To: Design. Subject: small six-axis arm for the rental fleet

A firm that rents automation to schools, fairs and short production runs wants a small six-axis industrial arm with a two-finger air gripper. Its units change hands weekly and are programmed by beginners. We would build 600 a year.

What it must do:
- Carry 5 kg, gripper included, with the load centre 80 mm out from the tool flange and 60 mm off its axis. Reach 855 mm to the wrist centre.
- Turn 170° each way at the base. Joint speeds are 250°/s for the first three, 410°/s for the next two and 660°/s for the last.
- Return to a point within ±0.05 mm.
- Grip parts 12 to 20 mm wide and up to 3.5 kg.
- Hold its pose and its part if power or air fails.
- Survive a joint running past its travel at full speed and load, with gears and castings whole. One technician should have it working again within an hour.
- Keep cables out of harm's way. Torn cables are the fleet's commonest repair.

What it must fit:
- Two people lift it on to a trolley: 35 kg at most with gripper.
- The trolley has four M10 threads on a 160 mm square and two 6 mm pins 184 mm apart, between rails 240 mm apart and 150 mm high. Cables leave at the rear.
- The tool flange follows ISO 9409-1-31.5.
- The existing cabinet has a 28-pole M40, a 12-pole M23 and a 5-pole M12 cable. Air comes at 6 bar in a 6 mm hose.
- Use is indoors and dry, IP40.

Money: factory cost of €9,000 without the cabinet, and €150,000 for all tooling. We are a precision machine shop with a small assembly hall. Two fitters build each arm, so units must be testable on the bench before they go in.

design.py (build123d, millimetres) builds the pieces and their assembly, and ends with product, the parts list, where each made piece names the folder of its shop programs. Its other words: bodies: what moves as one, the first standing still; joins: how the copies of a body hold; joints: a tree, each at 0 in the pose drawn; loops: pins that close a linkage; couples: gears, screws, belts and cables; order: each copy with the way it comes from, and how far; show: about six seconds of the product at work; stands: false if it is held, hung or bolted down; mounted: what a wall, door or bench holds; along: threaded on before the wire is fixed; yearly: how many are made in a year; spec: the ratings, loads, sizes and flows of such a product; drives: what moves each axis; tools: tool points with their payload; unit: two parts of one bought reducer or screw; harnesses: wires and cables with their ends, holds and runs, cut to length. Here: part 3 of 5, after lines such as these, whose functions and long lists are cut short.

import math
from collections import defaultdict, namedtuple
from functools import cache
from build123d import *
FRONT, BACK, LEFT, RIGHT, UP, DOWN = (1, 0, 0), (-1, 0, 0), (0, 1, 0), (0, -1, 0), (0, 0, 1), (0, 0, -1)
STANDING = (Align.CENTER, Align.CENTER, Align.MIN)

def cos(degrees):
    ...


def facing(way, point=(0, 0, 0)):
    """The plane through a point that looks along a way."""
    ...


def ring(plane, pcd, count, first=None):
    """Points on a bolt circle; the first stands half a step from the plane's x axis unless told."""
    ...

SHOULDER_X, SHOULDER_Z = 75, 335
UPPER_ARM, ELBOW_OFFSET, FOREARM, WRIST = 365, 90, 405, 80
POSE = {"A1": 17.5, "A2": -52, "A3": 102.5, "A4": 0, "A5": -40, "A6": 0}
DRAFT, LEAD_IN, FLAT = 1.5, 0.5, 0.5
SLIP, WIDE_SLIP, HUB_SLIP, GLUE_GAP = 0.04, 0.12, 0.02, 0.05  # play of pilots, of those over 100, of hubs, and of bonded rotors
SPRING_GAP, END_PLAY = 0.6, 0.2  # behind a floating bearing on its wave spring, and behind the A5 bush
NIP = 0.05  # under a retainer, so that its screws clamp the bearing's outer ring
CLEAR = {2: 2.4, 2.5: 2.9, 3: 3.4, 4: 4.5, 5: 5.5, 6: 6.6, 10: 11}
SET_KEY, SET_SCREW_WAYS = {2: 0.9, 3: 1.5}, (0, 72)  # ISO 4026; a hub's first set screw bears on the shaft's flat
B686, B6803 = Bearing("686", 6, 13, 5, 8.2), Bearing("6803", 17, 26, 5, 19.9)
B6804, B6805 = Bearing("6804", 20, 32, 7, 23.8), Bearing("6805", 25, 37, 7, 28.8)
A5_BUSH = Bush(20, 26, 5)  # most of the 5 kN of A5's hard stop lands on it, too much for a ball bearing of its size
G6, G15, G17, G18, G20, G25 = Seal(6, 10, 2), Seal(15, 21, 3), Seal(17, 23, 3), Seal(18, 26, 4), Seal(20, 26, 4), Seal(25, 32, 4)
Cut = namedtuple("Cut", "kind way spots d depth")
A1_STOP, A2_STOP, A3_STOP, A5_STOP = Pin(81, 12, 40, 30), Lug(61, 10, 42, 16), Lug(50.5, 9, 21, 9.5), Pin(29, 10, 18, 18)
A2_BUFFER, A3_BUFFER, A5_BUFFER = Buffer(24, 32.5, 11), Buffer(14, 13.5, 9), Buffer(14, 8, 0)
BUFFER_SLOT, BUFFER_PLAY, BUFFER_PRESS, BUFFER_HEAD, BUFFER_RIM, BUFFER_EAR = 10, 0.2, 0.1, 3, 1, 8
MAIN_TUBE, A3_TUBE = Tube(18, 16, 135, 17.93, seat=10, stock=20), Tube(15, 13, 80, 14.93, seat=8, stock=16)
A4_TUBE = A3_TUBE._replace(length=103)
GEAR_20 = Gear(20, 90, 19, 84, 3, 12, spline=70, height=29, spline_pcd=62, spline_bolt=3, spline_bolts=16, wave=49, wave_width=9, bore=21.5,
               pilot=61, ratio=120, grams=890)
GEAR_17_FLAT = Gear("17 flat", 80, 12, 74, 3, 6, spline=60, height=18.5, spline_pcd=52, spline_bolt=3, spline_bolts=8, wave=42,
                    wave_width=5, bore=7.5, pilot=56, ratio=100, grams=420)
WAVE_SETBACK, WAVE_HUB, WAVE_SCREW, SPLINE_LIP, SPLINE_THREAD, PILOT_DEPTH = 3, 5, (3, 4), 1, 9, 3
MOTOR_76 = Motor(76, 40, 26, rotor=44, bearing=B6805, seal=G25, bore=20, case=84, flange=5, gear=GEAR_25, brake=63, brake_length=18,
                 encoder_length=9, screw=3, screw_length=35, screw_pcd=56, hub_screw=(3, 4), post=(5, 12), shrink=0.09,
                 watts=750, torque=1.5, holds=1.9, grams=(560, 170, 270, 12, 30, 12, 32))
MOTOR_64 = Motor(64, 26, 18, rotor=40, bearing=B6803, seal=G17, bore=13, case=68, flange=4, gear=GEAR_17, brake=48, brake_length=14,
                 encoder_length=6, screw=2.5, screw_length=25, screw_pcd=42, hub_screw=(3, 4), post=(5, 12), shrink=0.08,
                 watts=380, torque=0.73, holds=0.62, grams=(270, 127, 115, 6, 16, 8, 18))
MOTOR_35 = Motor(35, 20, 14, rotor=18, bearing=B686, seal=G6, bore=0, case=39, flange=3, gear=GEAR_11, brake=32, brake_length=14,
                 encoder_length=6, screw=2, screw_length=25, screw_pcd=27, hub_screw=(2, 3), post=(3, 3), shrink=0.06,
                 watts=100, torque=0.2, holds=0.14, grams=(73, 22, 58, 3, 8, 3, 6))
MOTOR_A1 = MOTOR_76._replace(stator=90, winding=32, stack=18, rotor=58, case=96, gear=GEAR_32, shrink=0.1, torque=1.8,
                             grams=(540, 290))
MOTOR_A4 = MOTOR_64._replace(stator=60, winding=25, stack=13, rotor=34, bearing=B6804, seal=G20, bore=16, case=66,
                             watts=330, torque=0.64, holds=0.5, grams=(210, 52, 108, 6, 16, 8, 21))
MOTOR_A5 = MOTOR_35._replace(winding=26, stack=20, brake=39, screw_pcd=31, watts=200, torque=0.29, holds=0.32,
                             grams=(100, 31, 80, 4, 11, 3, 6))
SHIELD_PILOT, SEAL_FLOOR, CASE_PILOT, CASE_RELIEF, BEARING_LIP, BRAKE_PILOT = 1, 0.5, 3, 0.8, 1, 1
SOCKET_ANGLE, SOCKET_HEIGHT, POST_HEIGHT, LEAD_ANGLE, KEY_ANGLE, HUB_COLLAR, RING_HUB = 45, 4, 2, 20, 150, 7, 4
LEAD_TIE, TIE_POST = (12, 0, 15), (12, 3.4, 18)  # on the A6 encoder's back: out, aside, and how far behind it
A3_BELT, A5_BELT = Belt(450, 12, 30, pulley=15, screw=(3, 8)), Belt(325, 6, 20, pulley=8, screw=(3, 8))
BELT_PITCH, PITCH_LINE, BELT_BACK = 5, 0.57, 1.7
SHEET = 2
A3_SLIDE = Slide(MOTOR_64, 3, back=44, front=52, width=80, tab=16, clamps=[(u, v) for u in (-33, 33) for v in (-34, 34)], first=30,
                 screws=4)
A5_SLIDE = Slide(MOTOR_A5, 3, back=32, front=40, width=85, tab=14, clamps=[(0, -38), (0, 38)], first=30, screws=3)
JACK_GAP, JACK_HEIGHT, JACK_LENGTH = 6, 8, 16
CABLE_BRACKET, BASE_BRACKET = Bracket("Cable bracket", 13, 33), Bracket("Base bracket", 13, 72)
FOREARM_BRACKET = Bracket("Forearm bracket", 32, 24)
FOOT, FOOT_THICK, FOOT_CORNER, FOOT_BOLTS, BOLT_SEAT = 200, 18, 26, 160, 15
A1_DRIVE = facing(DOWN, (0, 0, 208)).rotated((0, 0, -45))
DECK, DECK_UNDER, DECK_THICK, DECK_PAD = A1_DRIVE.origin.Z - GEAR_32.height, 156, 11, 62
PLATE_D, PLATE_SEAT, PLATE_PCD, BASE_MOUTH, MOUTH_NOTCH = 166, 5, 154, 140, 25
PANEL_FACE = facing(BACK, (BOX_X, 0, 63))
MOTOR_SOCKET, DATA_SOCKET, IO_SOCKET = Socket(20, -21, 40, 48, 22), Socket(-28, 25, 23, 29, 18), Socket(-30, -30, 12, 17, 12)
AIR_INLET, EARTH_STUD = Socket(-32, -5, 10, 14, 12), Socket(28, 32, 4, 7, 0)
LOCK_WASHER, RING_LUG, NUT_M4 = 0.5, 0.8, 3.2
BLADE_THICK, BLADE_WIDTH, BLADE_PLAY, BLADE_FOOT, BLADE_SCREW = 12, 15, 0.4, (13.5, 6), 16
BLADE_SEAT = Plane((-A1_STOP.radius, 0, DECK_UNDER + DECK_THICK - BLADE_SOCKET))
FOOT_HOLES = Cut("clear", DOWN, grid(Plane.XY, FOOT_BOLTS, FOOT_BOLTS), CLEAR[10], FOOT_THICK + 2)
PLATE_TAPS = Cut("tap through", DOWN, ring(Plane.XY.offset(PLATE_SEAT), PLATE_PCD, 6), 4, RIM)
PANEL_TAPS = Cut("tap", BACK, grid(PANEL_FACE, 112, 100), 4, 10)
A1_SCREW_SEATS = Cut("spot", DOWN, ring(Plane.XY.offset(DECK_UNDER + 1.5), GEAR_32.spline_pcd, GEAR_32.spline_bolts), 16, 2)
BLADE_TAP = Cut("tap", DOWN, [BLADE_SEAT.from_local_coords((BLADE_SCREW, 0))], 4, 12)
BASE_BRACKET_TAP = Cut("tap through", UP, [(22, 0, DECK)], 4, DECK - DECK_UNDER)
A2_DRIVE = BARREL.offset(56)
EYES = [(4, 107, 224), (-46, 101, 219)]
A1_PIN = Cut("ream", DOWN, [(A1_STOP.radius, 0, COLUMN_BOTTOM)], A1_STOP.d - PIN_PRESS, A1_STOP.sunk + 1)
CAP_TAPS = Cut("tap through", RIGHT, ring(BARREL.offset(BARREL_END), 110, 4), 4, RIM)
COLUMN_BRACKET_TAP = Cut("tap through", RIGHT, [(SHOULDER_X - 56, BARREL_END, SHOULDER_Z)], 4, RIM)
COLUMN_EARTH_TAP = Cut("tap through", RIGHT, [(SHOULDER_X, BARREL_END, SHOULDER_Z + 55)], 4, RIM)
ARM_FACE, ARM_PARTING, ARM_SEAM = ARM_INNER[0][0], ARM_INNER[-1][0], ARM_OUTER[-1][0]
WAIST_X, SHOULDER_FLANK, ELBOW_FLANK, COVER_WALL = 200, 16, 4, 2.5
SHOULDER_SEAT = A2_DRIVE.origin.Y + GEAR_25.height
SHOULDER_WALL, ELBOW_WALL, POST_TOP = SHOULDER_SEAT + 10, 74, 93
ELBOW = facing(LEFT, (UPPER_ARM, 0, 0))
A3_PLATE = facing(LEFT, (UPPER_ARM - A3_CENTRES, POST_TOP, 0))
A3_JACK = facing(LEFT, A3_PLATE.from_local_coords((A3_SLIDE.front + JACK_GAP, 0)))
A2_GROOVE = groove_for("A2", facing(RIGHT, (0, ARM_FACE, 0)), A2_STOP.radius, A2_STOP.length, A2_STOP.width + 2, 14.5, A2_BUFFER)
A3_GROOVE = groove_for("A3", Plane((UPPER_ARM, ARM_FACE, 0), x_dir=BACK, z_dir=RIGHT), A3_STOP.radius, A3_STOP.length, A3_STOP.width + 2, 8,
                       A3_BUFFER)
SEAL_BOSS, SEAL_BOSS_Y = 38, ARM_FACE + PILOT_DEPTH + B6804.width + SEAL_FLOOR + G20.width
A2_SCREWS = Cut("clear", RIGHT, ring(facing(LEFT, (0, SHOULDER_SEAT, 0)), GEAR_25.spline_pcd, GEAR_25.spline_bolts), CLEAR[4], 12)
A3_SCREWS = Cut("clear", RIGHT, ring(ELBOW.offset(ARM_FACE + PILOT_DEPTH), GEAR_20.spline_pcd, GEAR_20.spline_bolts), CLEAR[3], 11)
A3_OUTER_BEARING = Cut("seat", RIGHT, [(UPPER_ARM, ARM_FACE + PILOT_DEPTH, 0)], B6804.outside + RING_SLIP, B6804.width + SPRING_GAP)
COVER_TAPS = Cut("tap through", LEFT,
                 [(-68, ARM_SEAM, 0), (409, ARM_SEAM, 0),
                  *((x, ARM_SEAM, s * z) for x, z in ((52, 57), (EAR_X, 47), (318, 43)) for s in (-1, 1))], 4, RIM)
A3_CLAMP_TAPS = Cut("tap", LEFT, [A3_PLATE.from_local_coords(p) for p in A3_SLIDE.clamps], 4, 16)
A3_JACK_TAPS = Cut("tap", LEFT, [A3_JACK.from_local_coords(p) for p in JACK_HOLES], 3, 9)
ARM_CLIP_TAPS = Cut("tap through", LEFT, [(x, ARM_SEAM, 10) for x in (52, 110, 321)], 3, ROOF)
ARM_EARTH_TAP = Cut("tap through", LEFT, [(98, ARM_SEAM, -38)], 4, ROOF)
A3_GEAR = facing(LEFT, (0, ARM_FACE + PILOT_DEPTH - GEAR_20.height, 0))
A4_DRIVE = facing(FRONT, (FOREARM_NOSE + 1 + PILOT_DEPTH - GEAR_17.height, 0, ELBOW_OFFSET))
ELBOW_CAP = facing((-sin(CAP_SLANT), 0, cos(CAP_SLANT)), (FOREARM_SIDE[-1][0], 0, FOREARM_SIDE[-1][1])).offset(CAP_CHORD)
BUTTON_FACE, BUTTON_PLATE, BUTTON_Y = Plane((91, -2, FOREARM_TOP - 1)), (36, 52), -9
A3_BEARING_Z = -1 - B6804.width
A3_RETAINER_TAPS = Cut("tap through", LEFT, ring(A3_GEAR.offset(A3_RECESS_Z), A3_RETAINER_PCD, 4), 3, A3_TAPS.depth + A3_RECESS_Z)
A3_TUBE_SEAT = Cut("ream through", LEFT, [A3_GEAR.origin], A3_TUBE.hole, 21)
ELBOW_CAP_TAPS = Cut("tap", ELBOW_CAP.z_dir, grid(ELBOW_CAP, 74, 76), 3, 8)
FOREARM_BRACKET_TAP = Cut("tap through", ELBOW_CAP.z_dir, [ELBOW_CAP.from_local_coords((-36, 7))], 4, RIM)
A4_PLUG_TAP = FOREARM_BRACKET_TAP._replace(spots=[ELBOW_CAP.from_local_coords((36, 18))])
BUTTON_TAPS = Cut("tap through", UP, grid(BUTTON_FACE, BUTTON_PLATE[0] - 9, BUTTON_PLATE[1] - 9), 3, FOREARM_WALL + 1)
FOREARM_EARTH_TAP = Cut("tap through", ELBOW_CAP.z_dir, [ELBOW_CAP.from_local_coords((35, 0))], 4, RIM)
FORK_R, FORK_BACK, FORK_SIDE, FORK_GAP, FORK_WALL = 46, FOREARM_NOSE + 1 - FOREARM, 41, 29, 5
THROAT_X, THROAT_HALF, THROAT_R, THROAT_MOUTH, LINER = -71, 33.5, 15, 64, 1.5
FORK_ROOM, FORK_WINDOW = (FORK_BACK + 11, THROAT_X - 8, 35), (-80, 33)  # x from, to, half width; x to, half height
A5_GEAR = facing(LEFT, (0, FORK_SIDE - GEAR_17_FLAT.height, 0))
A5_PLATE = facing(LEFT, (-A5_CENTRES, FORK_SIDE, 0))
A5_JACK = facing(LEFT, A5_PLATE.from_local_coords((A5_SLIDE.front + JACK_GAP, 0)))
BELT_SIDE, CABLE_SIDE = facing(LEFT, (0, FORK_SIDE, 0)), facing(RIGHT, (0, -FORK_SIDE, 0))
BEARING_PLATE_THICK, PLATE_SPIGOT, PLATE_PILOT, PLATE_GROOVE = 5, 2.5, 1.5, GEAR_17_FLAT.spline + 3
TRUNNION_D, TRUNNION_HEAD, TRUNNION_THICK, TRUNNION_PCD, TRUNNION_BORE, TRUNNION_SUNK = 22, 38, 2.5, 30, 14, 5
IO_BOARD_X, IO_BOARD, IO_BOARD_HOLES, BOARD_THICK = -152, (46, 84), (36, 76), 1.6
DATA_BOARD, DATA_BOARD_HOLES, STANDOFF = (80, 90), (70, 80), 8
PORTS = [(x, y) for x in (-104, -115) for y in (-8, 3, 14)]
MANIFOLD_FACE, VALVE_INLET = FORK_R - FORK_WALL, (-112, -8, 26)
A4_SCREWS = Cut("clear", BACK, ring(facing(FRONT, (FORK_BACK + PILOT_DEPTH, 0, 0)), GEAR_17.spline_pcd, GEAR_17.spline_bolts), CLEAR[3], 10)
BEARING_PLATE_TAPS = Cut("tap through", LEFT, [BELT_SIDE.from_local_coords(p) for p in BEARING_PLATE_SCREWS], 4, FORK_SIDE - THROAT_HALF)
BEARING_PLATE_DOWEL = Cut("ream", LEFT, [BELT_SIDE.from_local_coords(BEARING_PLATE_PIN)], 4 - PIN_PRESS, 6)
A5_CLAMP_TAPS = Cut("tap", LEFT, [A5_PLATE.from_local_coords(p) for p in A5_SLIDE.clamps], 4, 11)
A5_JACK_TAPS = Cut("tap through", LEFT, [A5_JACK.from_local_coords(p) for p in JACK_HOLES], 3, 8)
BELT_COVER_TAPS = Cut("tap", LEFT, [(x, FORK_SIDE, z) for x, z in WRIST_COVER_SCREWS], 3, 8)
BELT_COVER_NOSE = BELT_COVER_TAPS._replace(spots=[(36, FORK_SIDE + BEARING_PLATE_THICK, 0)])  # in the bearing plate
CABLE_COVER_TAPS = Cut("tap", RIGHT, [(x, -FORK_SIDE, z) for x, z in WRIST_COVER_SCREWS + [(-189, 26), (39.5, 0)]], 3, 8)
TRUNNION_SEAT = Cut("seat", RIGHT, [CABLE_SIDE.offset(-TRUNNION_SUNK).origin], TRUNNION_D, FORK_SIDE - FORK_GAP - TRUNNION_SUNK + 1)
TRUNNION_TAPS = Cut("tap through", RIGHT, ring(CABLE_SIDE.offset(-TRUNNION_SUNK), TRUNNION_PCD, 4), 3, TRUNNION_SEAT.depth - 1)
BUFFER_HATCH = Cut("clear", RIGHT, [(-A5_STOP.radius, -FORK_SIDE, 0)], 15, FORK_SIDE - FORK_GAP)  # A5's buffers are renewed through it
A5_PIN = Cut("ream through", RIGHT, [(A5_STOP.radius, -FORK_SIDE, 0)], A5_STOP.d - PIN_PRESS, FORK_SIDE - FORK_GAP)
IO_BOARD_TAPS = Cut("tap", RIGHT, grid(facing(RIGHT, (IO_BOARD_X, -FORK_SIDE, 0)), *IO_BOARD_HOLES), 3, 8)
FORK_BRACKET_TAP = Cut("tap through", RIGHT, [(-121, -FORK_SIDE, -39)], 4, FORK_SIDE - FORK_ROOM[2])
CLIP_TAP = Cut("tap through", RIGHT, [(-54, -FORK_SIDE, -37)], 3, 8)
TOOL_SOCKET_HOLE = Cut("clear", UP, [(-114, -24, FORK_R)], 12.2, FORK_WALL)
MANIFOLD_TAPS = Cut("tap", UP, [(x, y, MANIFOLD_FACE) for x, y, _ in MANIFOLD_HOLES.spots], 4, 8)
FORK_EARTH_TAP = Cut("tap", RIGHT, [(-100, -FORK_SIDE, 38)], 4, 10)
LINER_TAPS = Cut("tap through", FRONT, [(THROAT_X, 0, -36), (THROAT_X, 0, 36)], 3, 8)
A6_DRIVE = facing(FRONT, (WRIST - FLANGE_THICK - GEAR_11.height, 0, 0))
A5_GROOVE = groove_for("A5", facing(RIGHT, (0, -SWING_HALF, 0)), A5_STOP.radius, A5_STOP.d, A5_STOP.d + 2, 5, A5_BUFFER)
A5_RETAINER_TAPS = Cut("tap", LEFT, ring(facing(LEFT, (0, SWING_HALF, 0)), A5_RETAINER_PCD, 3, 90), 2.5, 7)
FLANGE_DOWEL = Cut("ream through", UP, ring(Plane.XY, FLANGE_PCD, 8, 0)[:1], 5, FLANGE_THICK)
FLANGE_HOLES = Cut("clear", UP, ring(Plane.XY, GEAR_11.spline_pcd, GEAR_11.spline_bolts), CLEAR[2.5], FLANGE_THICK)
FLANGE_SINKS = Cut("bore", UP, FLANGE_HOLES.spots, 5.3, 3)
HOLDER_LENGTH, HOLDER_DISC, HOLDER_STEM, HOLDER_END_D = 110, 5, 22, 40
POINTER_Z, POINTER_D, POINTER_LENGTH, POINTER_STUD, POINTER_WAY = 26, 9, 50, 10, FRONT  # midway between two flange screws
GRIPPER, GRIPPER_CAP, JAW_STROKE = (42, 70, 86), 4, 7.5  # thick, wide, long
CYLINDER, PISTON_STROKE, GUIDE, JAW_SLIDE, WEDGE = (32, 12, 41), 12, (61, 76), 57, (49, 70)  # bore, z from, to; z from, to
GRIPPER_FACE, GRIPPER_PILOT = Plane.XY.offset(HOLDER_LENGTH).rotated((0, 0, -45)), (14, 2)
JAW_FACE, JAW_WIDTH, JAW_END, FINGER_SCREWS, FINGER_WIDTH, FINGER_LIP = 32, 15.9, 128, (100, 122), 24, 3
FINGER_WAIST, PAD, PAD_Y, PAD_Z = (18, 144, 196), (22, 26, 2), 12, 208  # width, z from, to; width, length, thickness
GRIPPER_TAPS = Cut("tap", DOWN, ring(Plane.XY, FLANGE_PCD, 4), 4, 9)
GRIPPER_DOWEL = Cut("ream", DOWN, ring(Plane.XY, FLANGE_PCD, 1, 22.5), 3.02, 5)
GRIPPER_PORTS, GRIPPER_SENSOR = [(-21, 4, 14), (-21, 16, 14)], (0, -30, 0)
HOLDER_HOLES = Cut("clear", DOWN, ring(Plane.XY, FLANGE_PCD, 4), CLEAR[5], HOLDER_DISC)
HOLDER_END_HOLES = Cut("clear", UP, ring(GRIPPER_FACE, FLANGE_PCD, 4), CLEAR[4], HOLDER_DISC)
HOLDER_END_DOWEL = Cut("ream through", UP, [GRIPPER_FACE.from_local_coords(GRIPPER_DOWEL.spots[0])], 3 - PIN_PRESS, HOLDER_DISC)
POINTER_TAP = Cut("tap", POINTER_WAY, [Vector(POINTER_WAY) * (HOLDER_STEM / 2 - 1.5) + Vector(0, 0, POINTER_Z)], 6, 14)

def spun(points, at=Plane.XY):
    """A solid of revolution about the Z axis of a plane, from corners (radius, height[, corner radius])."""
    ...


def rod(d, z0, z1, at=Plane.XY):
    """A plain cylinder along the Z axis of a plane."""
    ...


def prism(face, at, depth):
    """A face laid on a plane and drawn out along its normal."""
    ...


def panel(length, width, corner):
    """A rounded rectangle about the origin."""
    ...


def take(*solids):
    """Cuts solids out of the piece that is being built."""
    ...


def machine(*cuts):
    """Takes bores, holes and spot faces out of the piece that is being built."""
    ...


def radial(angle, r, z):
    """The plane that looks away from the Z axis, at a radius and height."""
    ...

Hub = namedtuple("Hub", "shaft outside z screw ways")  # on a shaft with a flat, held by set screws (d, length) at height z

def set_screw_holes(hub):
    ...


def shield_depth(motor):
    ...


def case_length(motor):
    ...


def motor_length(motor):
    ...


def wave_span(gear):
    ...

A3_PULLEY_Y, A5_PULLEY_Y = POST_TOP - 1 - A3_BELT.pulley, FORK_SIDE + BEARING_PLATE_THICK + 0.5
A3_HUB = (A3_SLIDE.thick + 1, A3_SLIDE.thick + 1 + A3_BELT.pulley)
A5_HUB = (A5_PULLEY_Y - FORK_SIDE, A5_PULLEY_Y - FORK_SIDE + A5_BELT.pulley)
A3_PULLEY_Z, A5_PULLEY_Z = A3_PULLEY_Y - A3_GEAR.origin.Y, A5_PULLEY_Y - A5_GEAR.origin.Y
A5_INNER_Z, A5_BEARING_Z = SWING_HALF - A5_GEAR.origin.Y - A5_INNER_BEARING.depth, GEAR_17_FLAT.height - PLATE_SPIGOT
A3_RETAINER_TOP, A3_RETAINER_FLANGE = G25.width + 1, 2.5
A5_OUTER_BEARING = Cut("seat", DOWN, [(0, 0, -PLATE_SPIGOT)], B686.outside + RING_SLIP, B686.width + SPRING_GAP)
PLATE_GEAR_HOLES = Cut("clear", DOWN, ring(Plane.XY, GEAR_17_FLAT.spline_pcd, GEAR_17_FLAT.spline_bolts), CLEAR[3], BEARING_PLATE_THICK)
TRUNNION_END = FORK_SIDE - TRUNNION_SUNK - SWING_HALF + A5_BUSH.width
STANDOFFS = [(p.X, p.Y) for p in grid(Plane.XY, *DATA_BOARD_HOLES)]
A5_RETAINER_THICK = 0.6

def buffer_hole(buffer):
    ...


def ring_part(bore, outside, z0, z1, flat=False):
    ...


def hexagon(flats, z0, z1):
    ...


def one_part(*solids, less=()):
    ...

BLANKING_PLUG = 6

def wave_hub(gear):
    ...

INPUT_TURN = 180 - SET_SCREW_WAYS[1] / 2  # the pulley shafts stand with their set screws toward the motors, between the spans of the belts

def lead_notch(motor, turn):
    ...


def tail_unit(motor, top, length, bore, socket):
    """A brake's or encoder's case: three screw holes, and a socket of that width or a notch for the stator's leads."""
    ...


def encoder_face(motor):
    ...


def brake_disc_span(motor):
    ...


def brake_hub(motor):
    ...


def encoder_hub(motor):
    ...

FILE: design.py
def make_brake_disc(motor):
    span = brake_disc_span(motor)
    return one_part(rod(motor.screw_pcd - 5, *span), less=[hexagon(brake_hub(motor).outside * cos(30) - 0.04, *span)])


def make_encoder(motor):
    """A key reaches the ring's set screw through the hole in its side."""
    top = encoder_face(motor)
    with BuildPart() as encoder:
        add(tail_unit(motor, top, motor.encoder_length, motor.bearing.bore + 1, 16))
        take(rod(motor.screw_pcd - 5, top - RING_HUB - 0.5, top), rod(2.4, 0, motor.brake, radial(KEY_ANGLE, 0, encoder_hub(motor).z)))
        if motor is MOTOR_35:
            take(lead_notch(motor, LEAD_ANGLE))
            add(Rot(0, 0, LEAD_ANGLE) * rod(2.5, -TIE_POST[2], 0, Plane((*TIE_POST[:2], -motor_length(motor)))))
    return encoder.part


def make_encoder_ring(motor):
    hub, top = encoder_hub(motor), encoder_face(motor)
    return one_part(ring_part(hub.shaft + HUB_SLIP, hub.outside, top - RING_HUB, top, flat=True),
                    ring_part(hub.outside, motor.screw_pcd - 6, top - RING_HUB, top - RING_HUB + 0.6), less=set_screw_holes(hub))


def pulley_radius(belt):
    return belt.teeth * BELT_PITCH / math.tau - PITCH_LINE


def pulley_hub(belt, bore):
    return Hub(bore, 2 * pulley_radius(belt), belt.pulley / 2, belt.screw, SET_SCREW_WAYS)


def make_pulley(belt, bore, flange):
    """HTD 5M, with one flange: at its low end (0) or its high end (1)."""
    r, thick = pulley_radius(belt), 0.8
    with BuildPart() as pulley:
        add(ring_part(bore + HUB_SLIP, 2 * r, 0, belt.pulley, flat=True))
        take(*set_screw_holes(pulley_hub(belt, bore)))
        with PolarLocations(r - 0.6, belt.teeth):
            Hole(1.55)
        add(ring_part(r, 2 * r + 4, flange * (belt.pulley - thick), flange * (belt.pulley - thick) + thick))
    return pulley.part


def make_belt(belt, centres):
    # Its teeth are left off
    with BuildPart() as band:
        with BuildSketch(Plane((-centres / 2, 0, (belt.pulley - belt.width) / 2))):
            SlotCenterToCenter(centres, 2 * (pulley_radius(belt) + BELT_BACK))
            SlotCenterToCenter(centres, 2 * pulley_radius(belt), mode=Mode.SUBTRACT)
        extrude(amount=belt.width)
    return band.part


SOCKET_TAIL, MOTOR_PLUG, DATA_PLUG, SIGNAL_PLUG = 12, (88, 24), (62, 12), (46, 8)  # a plug's length, and the diameter of its gland


def make_socket(socket):
    r = socket.thread / 2
    return one_part(spun([(0, -SOCKET_TAIL), (r, -SOCKET_TAIL), (r, 0), (socket.flange / 2, 0), (socket.flange / 2, 3), (r - 1, 3),
                          (r - 1, socket.height), (0, socket.height)]))


def make_air_inlet():
    return one_part(make_socket(AIR_INLET), less=[rod(2.5, -SOCKET_TAIL, AIR_INLET.height)])


def make_plug(socket, length, tail):
    """A straight round plug with its coupling ring, back shell and cable gland."""
    r, big = socket.thread / 2 - 1, socket.thread / 2 + 2.5
    return one_part(spun([(r, 3), (big, 3, 0.5), (big, 0.3 * length, 0.5), (big - 1.5, 0.32 * length), (big - 1.5, 0.58 * length),
                          (big - 3, 0.62 * length), (big - 3, 0.72 * length),
                          (big - 1, 0.74 * length), (big - 1, 0.9 * length), (tail / 2, length), (0, length), (0, socket.height),
                          (r, socket.height)]))


TOOL_PLUG = (40, 32)  # height of its cable above the socket's seat, and how far ahead it leaves


def make_tool_plug():
    high, ahead = TOOL_PLUG
    head = spun([(0, -11), (11.5, -11, 8), (11.5, ahead - 5, 8), (4, ahead), (0, ahead)], facing(FRONT, (0, 0, high)))
    return one_part(rod(18, 3, high), head, less=[rod(IO_SOCKET.thread - 2, 0, IO_SOCKET.height)])


ELBOW_MOUTH, PORT_THREAD = (17, 0, 10), 4  # where the hose leaves
BANJO_MOUTH, BANJO_TOP = (17, 0, 11.5), 17  # its leg clears the fork's top, and the pointer passes over it at the end of A5


def elbow_on(mouth, *stem, less=()):
    """Swivelling push-in elbow for 4 mm hose, M5; its gasket seals on the port's face."""
    ahead, _, high = mouth
    leg = facing(FRONT, (0, 0, high))
    sleeve = spun([(0, -4.5), (4.5, -4.5, 2), (4.5, ahead - 3), (3, ahead - 3), (3, ahead - 2), (4.7, ahead - 2), (4.7, ahead), (0, ahead)],
                  leg)
    return one_part(rod(5, -PORT_THREAD, 0), *stem, sleeve, less=[rod(2.5, -PORT_THREAD, high + 1.5), rod(2.2, 0, ahead, leg), *less])


def make_elbow_fitting():
    return elbow_on(ELBOW_MOUTH, hexagon(8, 0, 4), rod(7, 4, ELBOW_MOUTH[2]))


def make_banjo_fitting():
    """Its hollow bolt is tightened from above, with a 3 mm key."""
    return elbow_on(BANJO_MOUTH, rod(8, 0, BANJO_TOP), less=[hexagon(3, BANJO_TOP - 3, BANJO_TOP)])


def make_valve_block():
    """A manifold with six outlets and two fixing threads on top; three 5/2 solenoid valves and the inlet elbow lie under it.
    Each valve has two coils and stays where it was last put, and a check valve in the inlet keeps the air: a grip outlasts both supplies."""
    x, y, z = VALVE_INLET
    with BuildPart() as block:
        add(Solid.make_box(82, 36.5, 10, Plane((-178, -14.5, MANIFOLD_FACE - 10))))
        add([Solid.make_box(9.5, 82, 19, Plane((-178 + 10 * k, -12, MANIFOLD_FACE - 29))) for k in range(3)])
        add([rod(7, z, MANIFOLD_FACE - 10, Plane((x - 12, y, 0))), rod(9, -17, 0, facing(FRONT, VALVE_INLET))])
        machine(Cut("tap", UP, [(u, v, MANIFOLD_FACE) for u, v in PORTS], 5, 6), MANIFOLD_TAPS)
    return block.part


def make_brake_button():
    """Its guard has a window on each of four sides."""
    return one_part(spun([(0, -16), (8, -16), (8, 0), (10.5, 0), (10.5, 12), (8.5, 12), (8.5, 5), (6.5, 5), (6.5, 10, 1.5), (0, 10)]),
                    less=[prism(panel(4.5, 9, 1), radial(turn, 7, 7.75), 4) for turn in range(0, 360, 90)])


CLIP_BORES = {"Cable clip": 4.5, "Harness clip": 8.5}


def clip_eye(bore):
    return 0, bore / 2 + 5.75, bore / 2 + 1


def make_cable_clip(bore):
    loop = facing(FRONT, clip_eye(bore))
    return one_part(Solid.make_box(7, loop.origin.Y + 3, 2, Plane((-3.5, -4, 0))), rod(bore + 2, -3.5, 3.5, loop),
                    less=[rod(bore, -4, 4, loop), rod(CLEAR[3], 0, 2)])


JAW_PIN, GRIPPER_SEAM = (18, 66), GRIPPER[2] - GRIPPER_CAP  # y, z


def make_gripper_body():
    """Cylinder, wedge room and T guide inside; a sensor slot down each narrow side."""
    (thick, wide, _), head = GRIPPER, CYLINDER[2]
    with BuildPart() as body:
        extrude(panel(thick, wide, 2), GRIPPER_SEAM)
        take(rod(*CYLINDER), rod(8.1, head, GUIDE[0]))
        # One port is drilled straight into the cylinder's floor, the other along it to its head.
        close, (x, y, z) = GRIPPER_PORTS
        take(rod(2, 0, 12, facing(FRONT, close)), rod(2, 0, head - 1 - z, Plane((x + 6, y, z))))
        take(rod(2, 0, 12, Plane((x + 6, y, head - 1.5), z_dir=(1, -1, 0))))
        for width, span, z0, z1 in ((6.4, 50, WEDGE[0] - 1, GUIDE[0]), (24, wide - 4, *GUIDE), (16, wide - 4, GUIDE[1], GRIPPER_SEAM)):
            take(prism(Face.make_rect(width, span), Plane.XY.offset(z0), z1 - z0))
        with Locations((0, wide / 2, 0), (0, -wide / 2, 0)):
            Box(4, 7, 54, align=STANDING, mode=Mode.SUBTRACT)
        machine(*(Cut("bore", (0, s, 0), [(0, s * wide / 2, 58)], 4, 4) for s in (-1, 1)))
        machine(GRIPPER_TAPS, GRIPPER_DOWEL, Cut("seat", DOWN, [(0, 0, 0)], GRIPPER_PILOT[0], 3), Cut("tap", BACK, GRIPPER_PORTS, 5, 6))
    return body.part


def make_gripper_cap():
    return one_part(prism(panel(*GRIPPER[:2], 2), Plane.XY.offset(GRIPPER_SEAM), GRIPPER_CAP),
                    less=[prism(Face.make_rect(16.4, 2 * JAW_FACE + 1), Plane.XY.offset(GRIPPER_SEAM), GRIPPER_CAP)])


def make_gripper_piston():
    """Piston, rod and the wedge plate whose slanted slots drive the jaws."""
    y, z = JAW_PIN
    with BuildPart() as piston:
        add([rod(CYLINDER[0] - 0.1, 17, 25), rod(8, 25, WEDGE[0]), prism(Face.make_rect(6, 48), Plane.XY.offset(WEDGE[0]), WEDGE[1] - WEDGE[0])])
        with BuildSketch(Plane.YZ):
            for s in (-1, 1):
                SlotCenterPoint((s * (y - JAW_STROKE / 2), z - PISTON_STROKE / 2), (s * y, z), 5.06)
        extrude(amount=4, both=True, mode=Mode.SUBTRACT)
    return piston.part


def make_gripper_jaw():
    """The two jaws' long slides run past each other, one on each side of the wedge plate."""
    (y, z), inside, head = JAW_PIN, 3.2, 22
    with BuildPart() as jaw:
        for x0, x1, length, z0, z1 in ((inside, 11.95, JAW_SLIDE, GUIDE[0] + 0.05, GUIDE[1] - 0.05), (inside, JAW_WIDTH / 2, head, z, GRIPPER[2]),
                                       (-JAW_WIDTH / 2, JAW_WIDTH / 2, head, GRIPPER_SEAM + 0.2, GRIPPER[2]),
                                       (-JAW_WIDTH / 2, JAW_WIDTH / 2, 10, GRIPPER[2], JAW_END)):
            add(Solid.make_box(x1 - x0, length, z1 - z0, Plane((x0, JAW_FACE - length, z0))))
        add(rod(5, -2.2, 4, facing(FRONT, (0, y, z))))
        machine(Cut("tap", LEFT, [(0, JAW_FACE, height) for height in FINGER_SCREWS], 4, 9))
    return jaw.part


# ---------------------------------------------------------------- where the links stand

AT_BASE = Rot(0, 0, 180)
AT_COLUMN = AT_BASE * Rot(0, 0, POSE["A1"])
AT_ARM = AT_COLUMN * Pos(SHOULDER_X, 0, SHOULDER_Z) * Rot(0, POSE["A2"], 0)
AT_FOREARM = AT_ARM * Pos(UPPER_ARM, 0, 0) * Rot(0, POSE["A3"], 0)
AT_FORK = AT_FOREARM * Pos(FOREARM, 0, ELBOW_OFFSET) * Rot(POSE["A4"], 0, 0)
AT_SWING = AT_FORK * Rot(0, POSE["A5"], 0)
AT_TOOL = AT_SWING * facing(FRONT, (WRIST, 0, 0)).location * Rot(0, 0, POSE["A6"])
FRAMES = {"base": AT_BASE, "column": AT_COLUMN, "upper arm": AT_ARM, "forearm": AT_FOREARM, "fork": AT_FORK, "swing": AT_SWING,
          "tool": AT_TOOL}
LINKS = list(FRAMES)

# ---------------------------------------------------------------- the copies, in the order in which they are fitted

PLACES, BODIES, JOINS = defaultdict(list), defaultdict(list), []


def point(at, *local):
    return [round(v, 4) for v in (at * Pos(Vector(*local))).position]


def heading(at, way):
    return [round(v, 6) for v in ((at * Pos(Vector(way))).position - at.position).normalized()]


def on(body, plane):
    return FRAMES[body] * plane.location


def fit(piece, body, *places):
    """Books copies of a piece on a body, and gives their names."""
    names = [f"{piece}-{len(PLACES[piece]) + k + 1}" for k in range(len(places))]
    PLACES[piece] += places
    BODIES[body] += names
    return names


def put(names, at=None, way=UP, travel=40):
    return {"put": names, "from": heading(at, way), "travel": travel} if at else {"put": names}


def moves(at, *legs):
    return [[v * far for v in heading(at, way)] for way, far in legs]


def join(how, host, names):
    JOINS.extend([name, host[0], how] for name in names)
    return names


def group(name, steps, at, way, travel):
    return [{"group": name, "steps": steps}, put(["@" + name], at, way, travel)]


def screws(piece, body, at, spots, way, grip):
    """The step that drives screws whose heads bear grip above the spots."""
    # All but the screws of the covers and the earth joints get thread locker
    return put(fit(piece, body, *(at * facing(way, spot).offset(grip).location for spot in spots)), at, way, int(piece.split("x")[-1]) + 2)


def from_beside(piece, body, at, spots, way, grip, lift):
    """Steps for screws under an overhang: each comes in sideways, and then goes down by lift."""
    return [{"put": fit(piece, body, at * facing(way, spot).offset(grip).location),
             "path": moves(at, (way, lift), ((spot.X, spot.Y, 0), 60))} for spot in spots]


def screws_into(taps, piece, body, grip):
    return screws(piece, body, FRAMES[body], taps.spots, taps.way, grip)


def covered(piece, body, taps, screw, grip=COVER_WALL, plane=Plane.XY):
    return [put(fit(piece, body, on(body, plane)), FRAMES[body], taps.way, 50), screws_into(taps, screw, body, grip)]


def pinned(piece, body, host, hole, sunk):
    at = on(body, facing(hole.way, hole.spots[0]))
    return put(join("press", host, fit(piece, body, at * Pos(0, 0, -sunk))), at)


def stop_pin(pin, body, host, hole):
    return pinned(f"Stop pin {pin.d}x{pin.length}", body, host, hole, pin.sunk)


def bearing_on(bearing, at, shaft, turning, fixed):
    """The inner ring is pressed on its shaft; the outer ring slides into its seat, so no press goes through the balls."""
    return join("press", shaft, fit(f"Bearing {bearing.name} inner", turning, at)) + fit(f"Bearing {bearing.name} outer", fixed, at)


def located(bearing, at, shaft, turning, fixed):
    """The bearing that locates a pulley shaft, and the snap ring behind it."""
    return [put(bearing_on(bearing, at, shaft, turning, fixed), at, DOWN),
            put(join("snap", shaft, fit(f"Snap ring {bearing.bore}", turning, at)), at, DOWN, 10)]


def wave_spring(bearing, body, at):
    return fit(f"Wave spring {bearing.outside}", body, at)


def sealed(seal, body, host, at):
    return join("press", host, fit("Shaft seal {}x{}x{}".format(*seal), body, at))


def hung(at, z):
    """Upside down, at a height."""
    return at * Pos(0, 0, z) * Rot(180, 0, 0)


HUBS = {}


def set_screws(piece, hub, body, at, *way_in, aside=22):
    """Each goes in from the side; in a pocket it first comes down beside the hub."""
    HUBS[piece], (d, length) = hub, hub.screw
    places = [at * radial(way, hub.shaft / 2 - FLAT * (way == 0) + length, hub.z).location for way in hub.ways]
    return [{"put": fit(f"Set screw M{d}x{length}", body, place), "path": moves(place, (UP, aside)) + moves(at, *way_in)} for place in places]


def hub_on(piece, hub, body, at, way=UP, travel=40, **room):
    return [put(fit(piece, body, at), at, way, travel), *set_screws(piece, hub, body, at, (way, travel), **room)]


def cable_way(piece, tube, body, host, at, way, travel):
    """A cable tube gets its two bushes, and is pressed into its link."""
    name = join("press", host, fit(piece, body, at))
    bushes = [put(join("press", name, fit(f"Tube bush {tube.bore}", body, mouth)), mouth)
              for mouth in (hung(at, 0), at * Pos(0, 0, tube.length))]
    return group(f"{body} cable tube", [put(name), *bushes], at, way, travel)


def buffered(piece, groove, inward):
    """Each buffer comes in through the hatch over its gear, and is screwed down by its ear."""
    buffer, steps = groove.buffer, []
    for seat in groove.seats:
        at = on("upper arm", seat.offset(-LEAD_IN - buffer.height))
        steps += [{"put": fit(piece, "upper arm", at), "path": moves(at, (DOWN, buffer.height + 5.5), (BACK, inward), (DOWN, 60))},
                  screws("Button screw M3x12", "upper arm", at, buffer_hole(buffer).spots, DOWN, BUFFER_HEAD)]
    return steps


EARTHS = {"base": ("Earth stud-1", Cut("clear", FRONT, [PANEL_FACE.from_local_coords(EARTH_STUD[:2])], CLEAR[4], SHEET))}


def earth_point(body, tap):
    """A screw and a toothed washer on a face that is kept free of paint; the earth wire's ring lies between them."""
    steps = [put(fit("Toothed lock washer", body, on(body, facing(tap.way, tap.spots[0]))), FRAMES[body], tap.way),
             screws_into(tap, "Button screw M4x8", body, LOCK_WASHER + RING_LUG)]
    EARTHS[body] = steps[1]["put"][0], tap
    return steps


def bracketed(body, taps, turns, hanging=False, size=CABLE_BRACKET):
    """Cable brackets on tapped holes; a hanging one reaches in through an opening."""
    lie = Pos(0, 0, SHEET) * Rot(180, 0, 0) if hanging else Pos()
    places = [on(body, facing(taps.way, spot)) * Rot(0, 0, turn) * lie for spot, turn in zip(taps.spots, turns)]
    return [put(fit(size.name, body, *places), FRAMES[body], taps.way, 60), screws_into(taps, "Cap screw M4x8", body, SHEET)]


SIZE_NAME = {MOTOR_A1: "A1", MOTOR_76: "Large", MOTOR_64: "Middle", MOTOR_A4: "A4", MOTOR_A5: "A5", MOTOR_35: "Small"}
MOTORS = {}


def build_motor(axis, motor, shaft_name, body, at):
    """The rear bearing locates the shaft, next to brake and encoder; the front one floats. Only the magnet rotor is bonded:
    every hub comes off with its set screws. The sleeve of the stator's leads keys it in the housing."""
    size, rotor_body, tail, spin = SIZE_NAME[motor], f"{axis} rotor", Plane.XY.offset(-motor_length(motor)), at * Rot(0, 0, KEY_ANGLE)
    housing, shaft = fit(f"{size} motor housing", body, at), fit(shaft_name, rotor_body, spin)
    stator, rotor = join("press", housing, fit(f"{size} stator", body, at)), join("glue", shaft, fit(f"{size} rotor", rotor_body, at))
    shield = join("press", housing, fit("Small end shield" if motor is MOTOR_A5 else f"{size} end shield", body, at))
    kin = MOTOR_76 if motor is MOTOR_A1 else motor  # whose brake and encoder it takes
    kit, ahead = SIZE_NAME[kin], Pos(0, 0, case_length(kin) - case_length(motor))
    brake = fit(f"{kit} brake", body, at * ahead) + fit(f"{kit} brake disc", rotor_body, spin * ahead)
    encoder = fit(f"{kit} encoder", body, at * ahead) + fit(f"{kit} encoder ring", rotor_body, spin * ahead)
    front = bearing_on(motor.bearing, at * Pos(0, 0, -shield_depth(motor)), shaft, rotor_body, body)
    rear = bearing_on(motor.bearing, at * Pos(0, 0, BRAKE_PILOT - case_length(motor)), shaft, rotor_body, body)
    MOTORS[axis] = dict(motor=motor, at=at, spin=spin, body=body, stator=stator[0], rotor=rotor[0], brake=brake[0], encoder=encoder[0])
    return [put(housing), put(stator, at, UP, 90),
            *group(f"{axis} rotor", [put(shaft), put(rotor, at, UP, 80), put(front, at, UP, 50)], at, UP, 100),
            *group(f"{axis} end shield", [put(shield), put(sealed(motor.seal, body, shield, at * Pos(0, 0, SEAL_FLOOR)), at),
                                          put(wave_spring(motor.bearing, body, hung(at, SPRING_GAP - 1)), at, DOWN)], at, UP, 50),
            put(rear, at, DOWN, 50), *hub_on(f"{kit} brake hub", brake_hub(kin), rotor_body, spin * ahead, DOWN),
            put(brake, at, DOWN), put(encoder, at, DOWN),
            screws(f"Cap screw M{motor.screw}x{motor.screw_length}", body, at, ring(tail, motor.screw_pcd, 3, 90), DOWN, 0),
            *set_screws(f"{kit} encoder ring", encoder_hub(kin), rotor_body, spin * ahead)]


GEARS = {}


def wave_generator(axis, gear, driver, spin):
    """On a hollow shaft it carries the seal that shuts the gap round the cable tube."""
    past_rim = max(22, (gear.wave - gear.bore) / 2 + 3)
    steps = hub_on(f"Wave generator {gear.size}", wave_hub(gear), driver, spin, UP, 70, aside=past_rim)
    GEARS[axis] = list(steps[0]["put"])
    if seal := gear.tube_seal:
        steps.append(put(sealed(seal, driver, GEARS[axis], spin * Pos(0, 0, wave_span(gear)[1] - seal.width)), spin))
    return steps


def mount_gear(axis, gear, at, body, output, turned_by, screw, sunk=0):
    """The gear goes over its wave generator. Its outer ring is screwed to one body; its circular spline belongs to the other."""
    # The flange faces round each grease room are shut with liquid sealant
    hat = fit(f"Flexspline {gear.size}", body, at)
    unit = hat + fit(f"Crossed rollers {gear.size}", body, at) + fit(f"Gear seal {gear.size}", body, at)
    spline = fit(f"Circular spline {gear.size}", output, at * Rot(0, 0, turned_by))
    GEARS[axis] += spline if LINKS.index(output) > LINKS.index(body) else hat
    return [put(unit + spline, at, UP, 70), screws(screw, body, at, ring(Plane.XY, gear.ring_pcd, gear.bolts), UP, gear.ring - sunk)]


def coaxial_drive(axis, motor, shaft_name, body, plane, output, turned_by, screw, sunk=0):
    at = on(body, plane)
    steps = build_motor(axis, motor, shaft_name, body, at) + wave_generator(axis, motor.gear, f"{axis} rotor", MOTORS[axis]["spin"])
    return [*group(f"{axis} motor", steps, at, UP, 120), *mount_gear(axis, motor.gear, at, body, output, turned_by, screw, sunk)]


def belt_motor(axis, slide, belt, body, plate, at, hub, screw):
    """A motor with its sliding plate and pulley."""
    steps = build_motor(axis, slide.motor, f"{axis} motor shaft", body, at)
    spots = [Plane(at).to_local_coords(p) for p in ring(Plane(plate), slide.motor.gear.ring_pcd, slide.screws, slide.first)]
    return steps + [put(fit(f"{axis} motor plate", body, plate), at),
                    screws(screw, body, at, [(p.X, p.Y, 0) for p in spots], DOWN, slide.motor.flange),
                    *hub_on(f"{axis} motor pulley", pulley_hub(belt, slide.motor.bearing.bore - 1), f"{axis} rotor",
                            MOTORS[axis]["spin"] * Pos(0, 0, hub[0]))]


def belt_jack(axis, body, plane, taps):
    """The jack screw pushes the motor plate's tab away from the gear, and a nut on that side carries and locks it."""
    at = on(body, plane)
    along = at * facing(FRONT, (0, 0, JACK_HEIGHT)).location
    screw = fit(f"Cap screw M4x{JACK_LENGTH}", body, along * Pos(0, 0, JACK_LENGTH - JACK_GAP))
    steps = [put(fit("Jack bracket", body, at)), put(screw, along, UP, 15),
             put(fit("Nut M4", body, along * Rot(180, 0, 0)), along, DOWN, 15)]
    return [*group(f"{axis} jack", steps, at, UP, 60), screws_into(taps, "Cap screw M3x8", body, SHEET)]


def panel_place(socket):
    return on("base", PANEL_FACE) * Pos(socket.u, socket.v, SHEET)


def socketed(piece, nut, body, at, wall):
    return [put(fit(piece, body, at), at), put(fit(nut, body, at * Pos(0, 0, -wall) * Rot(180, 0, 0)), at, DOWN, 18)]


def build_base():
    base, blade = fit("Base", "base", AT_BASE), on("base", BLADE_SEAT) * Plane.XZ.offset(-BLADE_THICK / 2).location
    under = BASE_BRACKET_TAP._replace(way=DOWN, spots=[(BASE_BRACKET_TAP.spots[0][0], 0, DECK_UNDER)])
    return [put(base), *cable_way("Main cable tube", MAIN_TUBE, "base", base, Pos(0, 0, DECK_UNDER), UP, 40),
            {"put": fit("Stop block", "base", blade), "path": moves(AT_BASE, (DOWN, 105), (BACK, 100))},
            screws_into(BLADE_TAP, "Cap screw M4x16", "base", BLADE_FOOT[1]), *bracketed("base", under, [180], size=BASE_BRACKET)]


def build_column():
    column = fit("Column", "column", AT_COLUMN)
    eyes = [on("column", facing(LEFT, eye)) * Rot(0, 0, turn) for eye, turn in zip(EYES, (0, 90))]
    steps = [put(column), stop_pin(A1_STOP, "column", column, A1_PIN),
             *coaxial_drive("A1", MOTOR_A1, "A1 motor shaft", "column", A1_DRIVE, "base", POSE["A1"], "Cap screw M5x40"),
             *coaxial_drive("A2", MOTOR_76, "Main motor shaft", "column", A2_DRIVE.rotated((0, 90, 0)), "upper arm", POSE["A2"],
                            "Cap screw M4x35"),
             *bracketed("column", COLUMN_BRACKET_TAP, [0], hanging=True), *earth_point("column", COLUMN_EARTH_TAP),
             put(fit("Eye bolt", "column", *eyes), AT_COLUMN, LEFT, 20)]
    return [*group("column", steps, AT_BASE, UP, 140), screws_into(A1_SCREW_SEATS, "Cap screw M5x16", "base", 0)]


def build_upper_arm():
    arm, wall = fit("Upper arm", "upper arm", AT_ARM), facing(RIGHT, (0, SHOULDER_WALL, 0))
    steps = [put(arm), *cable_way("Main cable tube", MAIN_TUBE, "upper arm", arm, on("upper arm", wall), DOWN, 180)]
    return [*group("upper arm", steps, AT_ARM, LEFT, MAIN_TUBE.length + 5),
            screws("Cap screw M4x16", "upper arm", AT_ARM, A2_SCREWS.spots, LEFT, SHOULDER_WALL - SHOULDER_SEAT),
            *buffered("Stop buffer", A2_GROOVE, 11)]


AT_A3_INPUT, AT_A5_INPUT = (on(body, plane) * Rot(0, 0, INPUT_TURN)
                            for body, plane in (("upper arm", ELBOW.offset(A3_GEAR.origin.Y)), ("fork", A5_GEAR)))

def build_forearm():
    forearm, at = fit("Forearm", "forearm", AT_FOREARM), on("forearm", A3_GEAR)
    shaft, retainer = fit("A3 input shaft", "A3 input", AT_A3_INPUT), fit("A3 bearing retainer", "forearm", at)
    seal = sealed(G25, "forearm", retainer, at * Pos(0, 0, A3_RETAINER_TOP - G25.width))
    drive = [put(shaft), *located(B6804, at * Pos(0, 0, A3_BEARING_Z), shaft, "A3 input", "forearm"),
             *group("A3 retainer", [put(retainer), put(seal, at)], at, UP, 80),
             *wave_generator("A3", GEAR_20, "A3 input", AT_A3_INPUT),
             put(bearing_on(B6804, at * Pos(0, 0, GEAR_20.height), shaft, "A3 input", "upper arm"), at)]
    steps = [put(forearm), *cable_way("A3 cable tube", A3_TUBE, "forearm", forearm, at * Pos(0, 0, -A3_TUBE_SEAT.depth), UP, 50),
             *group("A3 input shaft", drive, at, UP, 90),
             screws_into(A3_RETAINER_TAPS, "Button screw M3x8", "forearm", A3_RETAINER_FLANGE) | {"travel": 40},
             *mount_gear("A3", GEAR_20, at, "forearm", "upper arm", -POSE["A3"], "Cap screw M3x25"),
             *coaxial_drive("A4", MOTOR_A4, "A4 motor shaft", "forearm", A4_DRIVE, "fork", POSE["A4"], "Cap screw M3x30"),
             *bracketed("forearm", FOREARM_BRACKET_TAP, [0], hanging=True, size=FOREARM_BRACKET),
             *bracketed("forearm", A4_PLUG_TAP, [180], hanging=True), *earth_point("forearm", FOREARM_EARTH_TAP)]
    return [put(wave_spring(B6804, "upper arm", hung(at, GEAR_20.height + A3_OUTER_BEARING.depth)), at, DOWN),
            *group("forearm", steps, AT_ARM, RIGHT, 60),
            screws("Cap screw M3x16", "upper arm", AT_ARM, A3_SCREWS.spots, LEFT, ELBOW_WALL - ARM_FACE - PILOT_DEPTH),
            *buffered("A3 stop buffer", A3_GROOVE, 24)]


def build_elbow_belt():
    plate, gear = on("upper arm", A3_PLATE), on("forearm", A3_GEAR)
    motor = plate * Pos(0, 0, A3_SLIDE.thick) * Rot(180, 0, 135)
    clips = [on("upper arm", facing(LEFT, spot)) for spot in ARM_CLIP_TAPS.spots]
    return [put(sealed(G20, "upper arm", ["Upper arm-1"], hung(on("upper arm", ELBOW), SEAL_BOSS_Y)), gear, UP, 80),
            *hub_on("A3 input pulley", pulley_hub(A3_BELT, B6804.bore - 1), "A3 input", AT_A3_INPUT * Pos(0, 0, A3_PULLEY_Z), UP, 80, aside=16),
            # The belt goes in through the motor's hatch, and under the roof to the elbow.
            {"put": fit("A3 belt", "upper arm", on("upper arm", ELBOW.offset(A3_PULLEY_Y))), "in_place": "threaded"},
            *group("A3 motor", belt_motor("A3", A3_SLIDE, A3_BELT, "upper arm", plate, motor, A3_HUB, "Cap screw M3x8"), plate, UP, 80),
            *belt_jack("A3", "upper arm", A3_JACK, A3_JACK_TAPS),
            screws_into(A3_CLAMP_TAPS, "Cap screw M4x16", "upper arm", A3_SLIDE.thick),
            put(fit("Harness clip", "upper arm", *clips), plate), screws_into(ARM_CLIP_TAPS, "Button screw M3x8", "upper arm", 2),
            *earth_point("upper arm", ARM_EARTH_TAP)]


def build_wrist():
    fork, swing = fit("Wrist fork", "fork", AT_FORK), fit("Swing body", "swing", AT_SWING)
    gear, plate, trunnion_at = on("swing", A5_GEAR), on("fork", A5_PLATE), on("fork", facing(LEFT, TRUNNION_SEAT.spots[0]))
    shaft, trunnion, plate_at = fit("A5 input shaft", "A5 input", AT_A5_INPUT), fit("Trunnion", "fork", trunnion_at), on("fork", BELT_SIDE)
    bearing_plate, seat = fit("Bearing plate", "fork", plate_at), trunnion_at * Pos(0, 0, TRUNNION_END - A5_BUSH.width)
    # The bush is pressed into the swing body, and turns on the trunnion with grease.
    bush = join("press", swing, fit("A5 bush", "swing", seat))
    buffers = fit("A5 stop buffer", "swing", *(on("swing", place.offset(-A5_BUFFER.height)) for place in A5_GROOVE.seats))
    drive = [put(shaft), *located(B686, gear * Pos(0, 0, A5_INNER_Z), shaft, "A5 input", "swing"),
             put(fit("A5 bearing retainer", "swing", gear * Pos(0, 0, A5_INNER_Z + B686.width)), gear),
             *wave_generator("A5", GEAR_17_FLAT, "A5 input", AT_A5_INPUT),
             put(bearing_on(B686, gear * Pos(0, 0, A5_BEARING_Z), shaft, "A5 input", "fork"), gear)]
    flange = fit("Tool flange", "tool", AT_TOOL)
    head = [put(swing), put(bush, gear, DOWN), put(join("press", swing, buffers), gear, DOWN),
            *coaxial_drive("A6", MOTOR_35, "A6 motor shaft", "swing", A6_DRIVE, "tool", POSE["A6"], "Cap screw M3x20", sunk=4),
            *group("tool flange", [put(flange), pinned("Dowel 5x10", "tool", flange, FLANGE_DOWEL, 6)], AT_TOOL, UP, 40),
            screws_into(FLANGE_HOLES, "Cap screw M2.5x12", "tool", -FLANGE_SINKS.depth)]
    shell = [put(fork), *cable_way("A4 cable tube", A4_TUBE, "fork", fork, on("fork", facing(BACK, (FORK_ROOM[0], 0, 0))), DOWN, 230),
             pinned("Dowel 4x10", "fork", fork, BEARING_PLATE_DOWEL, 5)]
    ports = [AT_FORK * Pos(x, y, MANIFOLD_FACE) * Rot(0, 0, y - 24) for x, y in PORTS]  # the elbows fan out
    valves = {"put": fit("Valve block", "fork", AT_FORK), "path": moves(AT_FORK, (DOWN, 14), (LEFT, 80))}
    # The A4 screws go in through the throat, on a driver 250 long.
    deep = screws("Cap screw M3x14", "fork", AT_FORK, A4_SCREWS.spots, FRONT, FORK_ROOM[0] - FORK_BACK - PILOT_DEPTH)["put"]
    return [*group("wrist fork", shell, AT_FORK, FRONT, A4_TUBE.length + 5), {"put": deep, "path": moves(AT_FORK, (FRONT, 133), (UP, 100))},
            *socketed("Tool socket", "Lock nut M12", "fork", AT_FORK * Pos(TOOL_SOCKET_HOLE.spots[0]), FORK_WALL),
            valves, screws_into(MANIFOLD_TAPS, "Button screw M4x12", "fork", FORK_WALL),
            put(fit("Valve elbow", "fork", *ports[:2]) + fit("Blanking screw", "fork", *ports[2:]), AT_FORK, UP, 15),
            put(fit("Throat cover", "fork", AT_FORK), AT_FORK, DOWN, 100), screws_into(LINER_TAPS, "Button screw M3x8", "fork", LINER),
            *group("swing body", head, AT_FORK, FRONT, 100),
            put(trunnion, gear, DOWN), screws_into(TRUNNION_TAPS, "Button screw M3x8", "fork", TRUNNION_THICK),
            stop_pin(A5_STOP, "fork", fork, A5_PIN),
            pinned("Blanking plug", "fork", fork, BUFFER_HATCH, BLANKING_PLUG),
            put(join("press", swing, fit("A5 cable guide", "swing", on("swing", facing(LEFT, CABLE_SIDE.origin)))), gear, DOWN),
            *group("A5 input shaft", drive, gear, UP, 40),
            screws_into(A5_RETAINER_TAPS, "Cap screw M2.5x6", "swing", NIP + A5_RETAINER_THICK) | {"travel": 30},
            *mount_gear("A5", GEAR_17_FLAT, gear, "swing", "fork", -POSE["A5"], "Cap screw M3x18"),
            put(wave_spring(B686, "fork", hung(gear, A5_BEARING_Z + A5_OUTER_BEARING.depth)), gear), put(bearing_plate, gear),
            screws("Button screw M3x12", "fork", plate_at, PLATE_GEAR_HOLES.spots, UP, BEARING_PLATE_THICK),
            screws_into(BEARING_PLATE_TAPS, "Button screw M4x12", "fork", BEARING_PLATE_THICK),
            put(sealed(G6, "fork", bearing_plate, hung(plate_at, BEARING_PLATE_THICK)), gear),
            *group("A5 motor", belt_motor("A5", A5_SLIDE, A5_BELT, "fork", plate, plate * Rot(0, 0, 180), A5_HUB, "Cap screw M3x6"),
                   plate, UP, 80),
            *belt_jack("A5", "fork", A5_JACK, A5_JACK_TAPS),
            put(fit("A5 belt", "fork", on("fork", facing(LEFT, (0, A5_PULLEY_Y, 0)))), gear),
            *hub_on("A5 input pulley", pulley_hub(A5_BELT, B686.bore - 1), "A5 input", AT_A5_INPUT * Pos(0, 0, A5_PULLEY_Z)),
            screws_into(A5_CLAMP_TAPS, "Button screw M4x8", "fork", A5_SLIDE.thick),
            *bracketed("fork", FORK_BRACKET_TAP, [90], hanging=True), *earth_point("fork", FORK_EARTH_TAP),
            *covered("Cable clip", "fork", CLIP_TAP, "Button screw M3x8", 2, facing(RIGHT, CLIP_TAP.spots[0]))]


EARTH_NUT = LOCK_WASHER + NUT_M4  # the top of the nut that fixes the earth stud, on which the site's lug lies


def build_panels():
    """The sockets and the button are soldered outside, to the ends that hang from the harnesses; then their plates are screwed on."""
    panel_at, stud, button = on("base", PANEL_FACE), panel_place(EARTH_STUD), on("forearm", BUTTON_FACE)
    sockets = [put(fit("Connector panel", "base", panel_at))]
    for piece, socket in (("Motor socket", MOTOR_SOCKET), ("Data socket", DATA_SOCKET), ("Signal socket", IO_SOCKET),
                          ("Air inlet", AIR_INLET)):
        sockets += socketed(piece, f"Lock nut M{socket.thread}", "base", panel_place(socket), SHEET)
    # Toothed washers bite through the panel's paint: on both sides at the earth stud, and under the screws that earth the base.
    # The stud's own nut fixes it and the inner earth ring for good.
    washers = [on("base", facing(BACK, spot).offset(SHEET)) for spot in PANEL_TAPS.spots]
    inside = stud * facing(DOWN, (0, 0, -SHEET)).location
    sockets += [*(put(fit("Toothed lock washer", "base", at), at) for at in (inside, stud)),
                put(fit("Earth stud", "base", inside * Pos(0, 0, LOCK_WASHER + RING_LUG)), inside),
                put(fit("Nut M4", "base", stud * Pos(0, 0, LOCK_WASHER)), stud)]
    plate = [put(fit("Button plate", "forearm", button)),
             *socketed("Brake button", "Lock nut M16", "forearm", button * Pos(0, BUTTON_Y, SHEET), SHEET)]
    return [*group("connector panel", sockets, panel_at, UP, 40), put(fit("Toothed lock washer", "base", *washers), panel_at),
            screws_into(PANEL_TAPS, "Button screw M4x8", "base", SHEET + LOCK_WASHER),
            *group("button plate", plate, button, UP, 30), screws_into(BUTTON_TAPS, "Button screw M3x6", "forearm", SHEET)]


AT_IO_BOARD = on("fork", facing(LEFT, (IO_BOARD_X, -FORK_SIDE - BOARD_THICK, 0)))
AT_BOTTOM = AT_BASE * Pos(0, 0, PLATE_SEAT - SHEET)


def build_boards():
    plate = fit("Bottom plate", "base", AT_BOTTOM)
    steps = [put(plate), put(join("press", plate, fit("Standoff", "base", *(AT_BOTTOM * Pos(p) for p in STANDOFFS))), AT_BASE, DOWN),
             put(fit("Data board", "base", AT_BOTTOM * Pos(0, 0, STANDOFF)), AT_BASE),
             screws("Button screw M3x6", "base", AT_BOTTOM, STANDOFFS, UP, STANDOFF + BOARD_THICK)]
    return [put(fit("IO board", "fork", AT_IO_BOARD), AT_FORK, RIGHT), screws_into(IO_BOARD_TAPS, "Button screw M3x8", "fork", BOARD_THICK),
            *group("bottom plate", steps, AT_BASE, DOWN, 50), screws_into(PLATE_TAPS, "Button screw M4x8", "base", SHEET)]


def build_covers():
    return [*covered("Barrel cap", "column", CAP_TAPS, "Cap screw M4x8"), *covered("Arm cover", "upper arm", COVER_TAPS, "Cap screw M4x8"),
            *covered("Elbow cap", "forearm", ELBOW_CAP_TAPS, "Cap screw M3x8", plane=ELBOW_CAP),
            *covered("Belt cover", "fork", BELT_COVER_TAPS, "Cap screw M3x8"),
            screws_into(BELT_COVER_NOSE, "Cap screw M3x8", "fork", COVER_WALL),
            *covered("Cable cover", "fork", CABLE_COVER_TAPS, "Cap screw M3x8")]


AT_GRIPPER = on("tool", GRIPPER_FACE)
AT_TOOL_PLUG = AT_FORK * Pos(TOOL_SOCKET_HOLE.spots[0]) * Rot(0, 0, -75)


def build_gripper():
    jaws = {"upper jaw": AT_GRIPPER, "lower jaw": AT_GRIPPER * Rot(0, 0, 180)}
    unit = fit("Gripper body", "tool", AT_GRIPPER) + fit("Gripper cap", "tool", AT_GRIPPER) + fit("Gripper piston", "piston", AT_GRIPPER)
    unit += [fit("Gripper jaw", body, at)[0] for body, at in jaws.items()]
    pointer = on("tool", Plane(POINTER_TAP.spots[0], z_dir=POINTER_WAY))
    holder = fit("Gripper holder", "tool", AT_TOOL)
    steps = [*group("gripper holder", [put(holder), pinned("Dowel 3x8", "tool", holder, HOLDER_END_DOWEL, HOLDER_DISC)], AT_TOOL, UP, 40),
             *from_beside("Cap screw M5x12", "tool", AT_TOOL, HOLDER_HOLES.spots, UP, HOLDER_DISC, 14),
             put(unit, AT_TOOL), *from_beside("Cap screw M4x12", "tool", AT_TOOL, HOLDER_END_HOLES.spots, DOWN, HOLDER_DISC, 14),
             put(fit("Pointer", "tool", pointer), pointer),
             put(fit("Gripper elbow", "tool", *(AT_GRIPPER * Plane(port, x_dir=DOWN, z_dir=BACK).location for port in GRIPPER_PORTS)),
                 AT_GRIPPER, BACK, 10)]
    for body, at in jaws.items():
        finger = fit("Finger", body, at)
        pad = join("glue", finger, fit("Finger pad", body, at * facing(LEFT, (0, PAD_Y, PAD_Z)).location))
        steps += [*group(f"{body} finger", [put(finger), put(pad, at, RIGHT)], at, LEFT, 40),
                  screws("Cap screw M4x16", body, at, [(0, JAW_FACE, z) for z in FINGER_SCREWS], LEFT, 10)]
    return steps + [put(fit("Tool plug", "fork", AT_TOOL_PLUG), AT_FORK)]


def install():
    """The four bolts into the bench, the site's earth lug under a second nut, and the cabinet's three plugs."""
    sockets, lug = {"Motor": MOTOR_SOCKET, "Data": DATA_SOCKET, "Signal": IO_SOCKET}, panel_place(EARTH_STUD) * Pos(0, 0, EARTH_NUT + RING_LUG)
    return [*from_beside("Bench bolt", "base", AT_BASE, FOOT_HOLES.spots, UP, BOLT_SEAT, 32),
            put(fit("Toothed lock washer", "base", lug), lug), put(fit("Nut M4", "base", lug * Pos(0, 0, LOCK_WASHER)), lug),
            put([fit(f"{kind} plug", "base", panel_place(socket))[0] for kind, socket in sockets.items()], AT_BASE, BACK)]


STAGES = (build_base, build_column, build_upper_arm, build_forearm, build_elbow_belt, build_wrist, build_panels, build_boards, build_covers,
          build_gripper, install)
ORDER = [step for stage in STAGES for step in stage()]
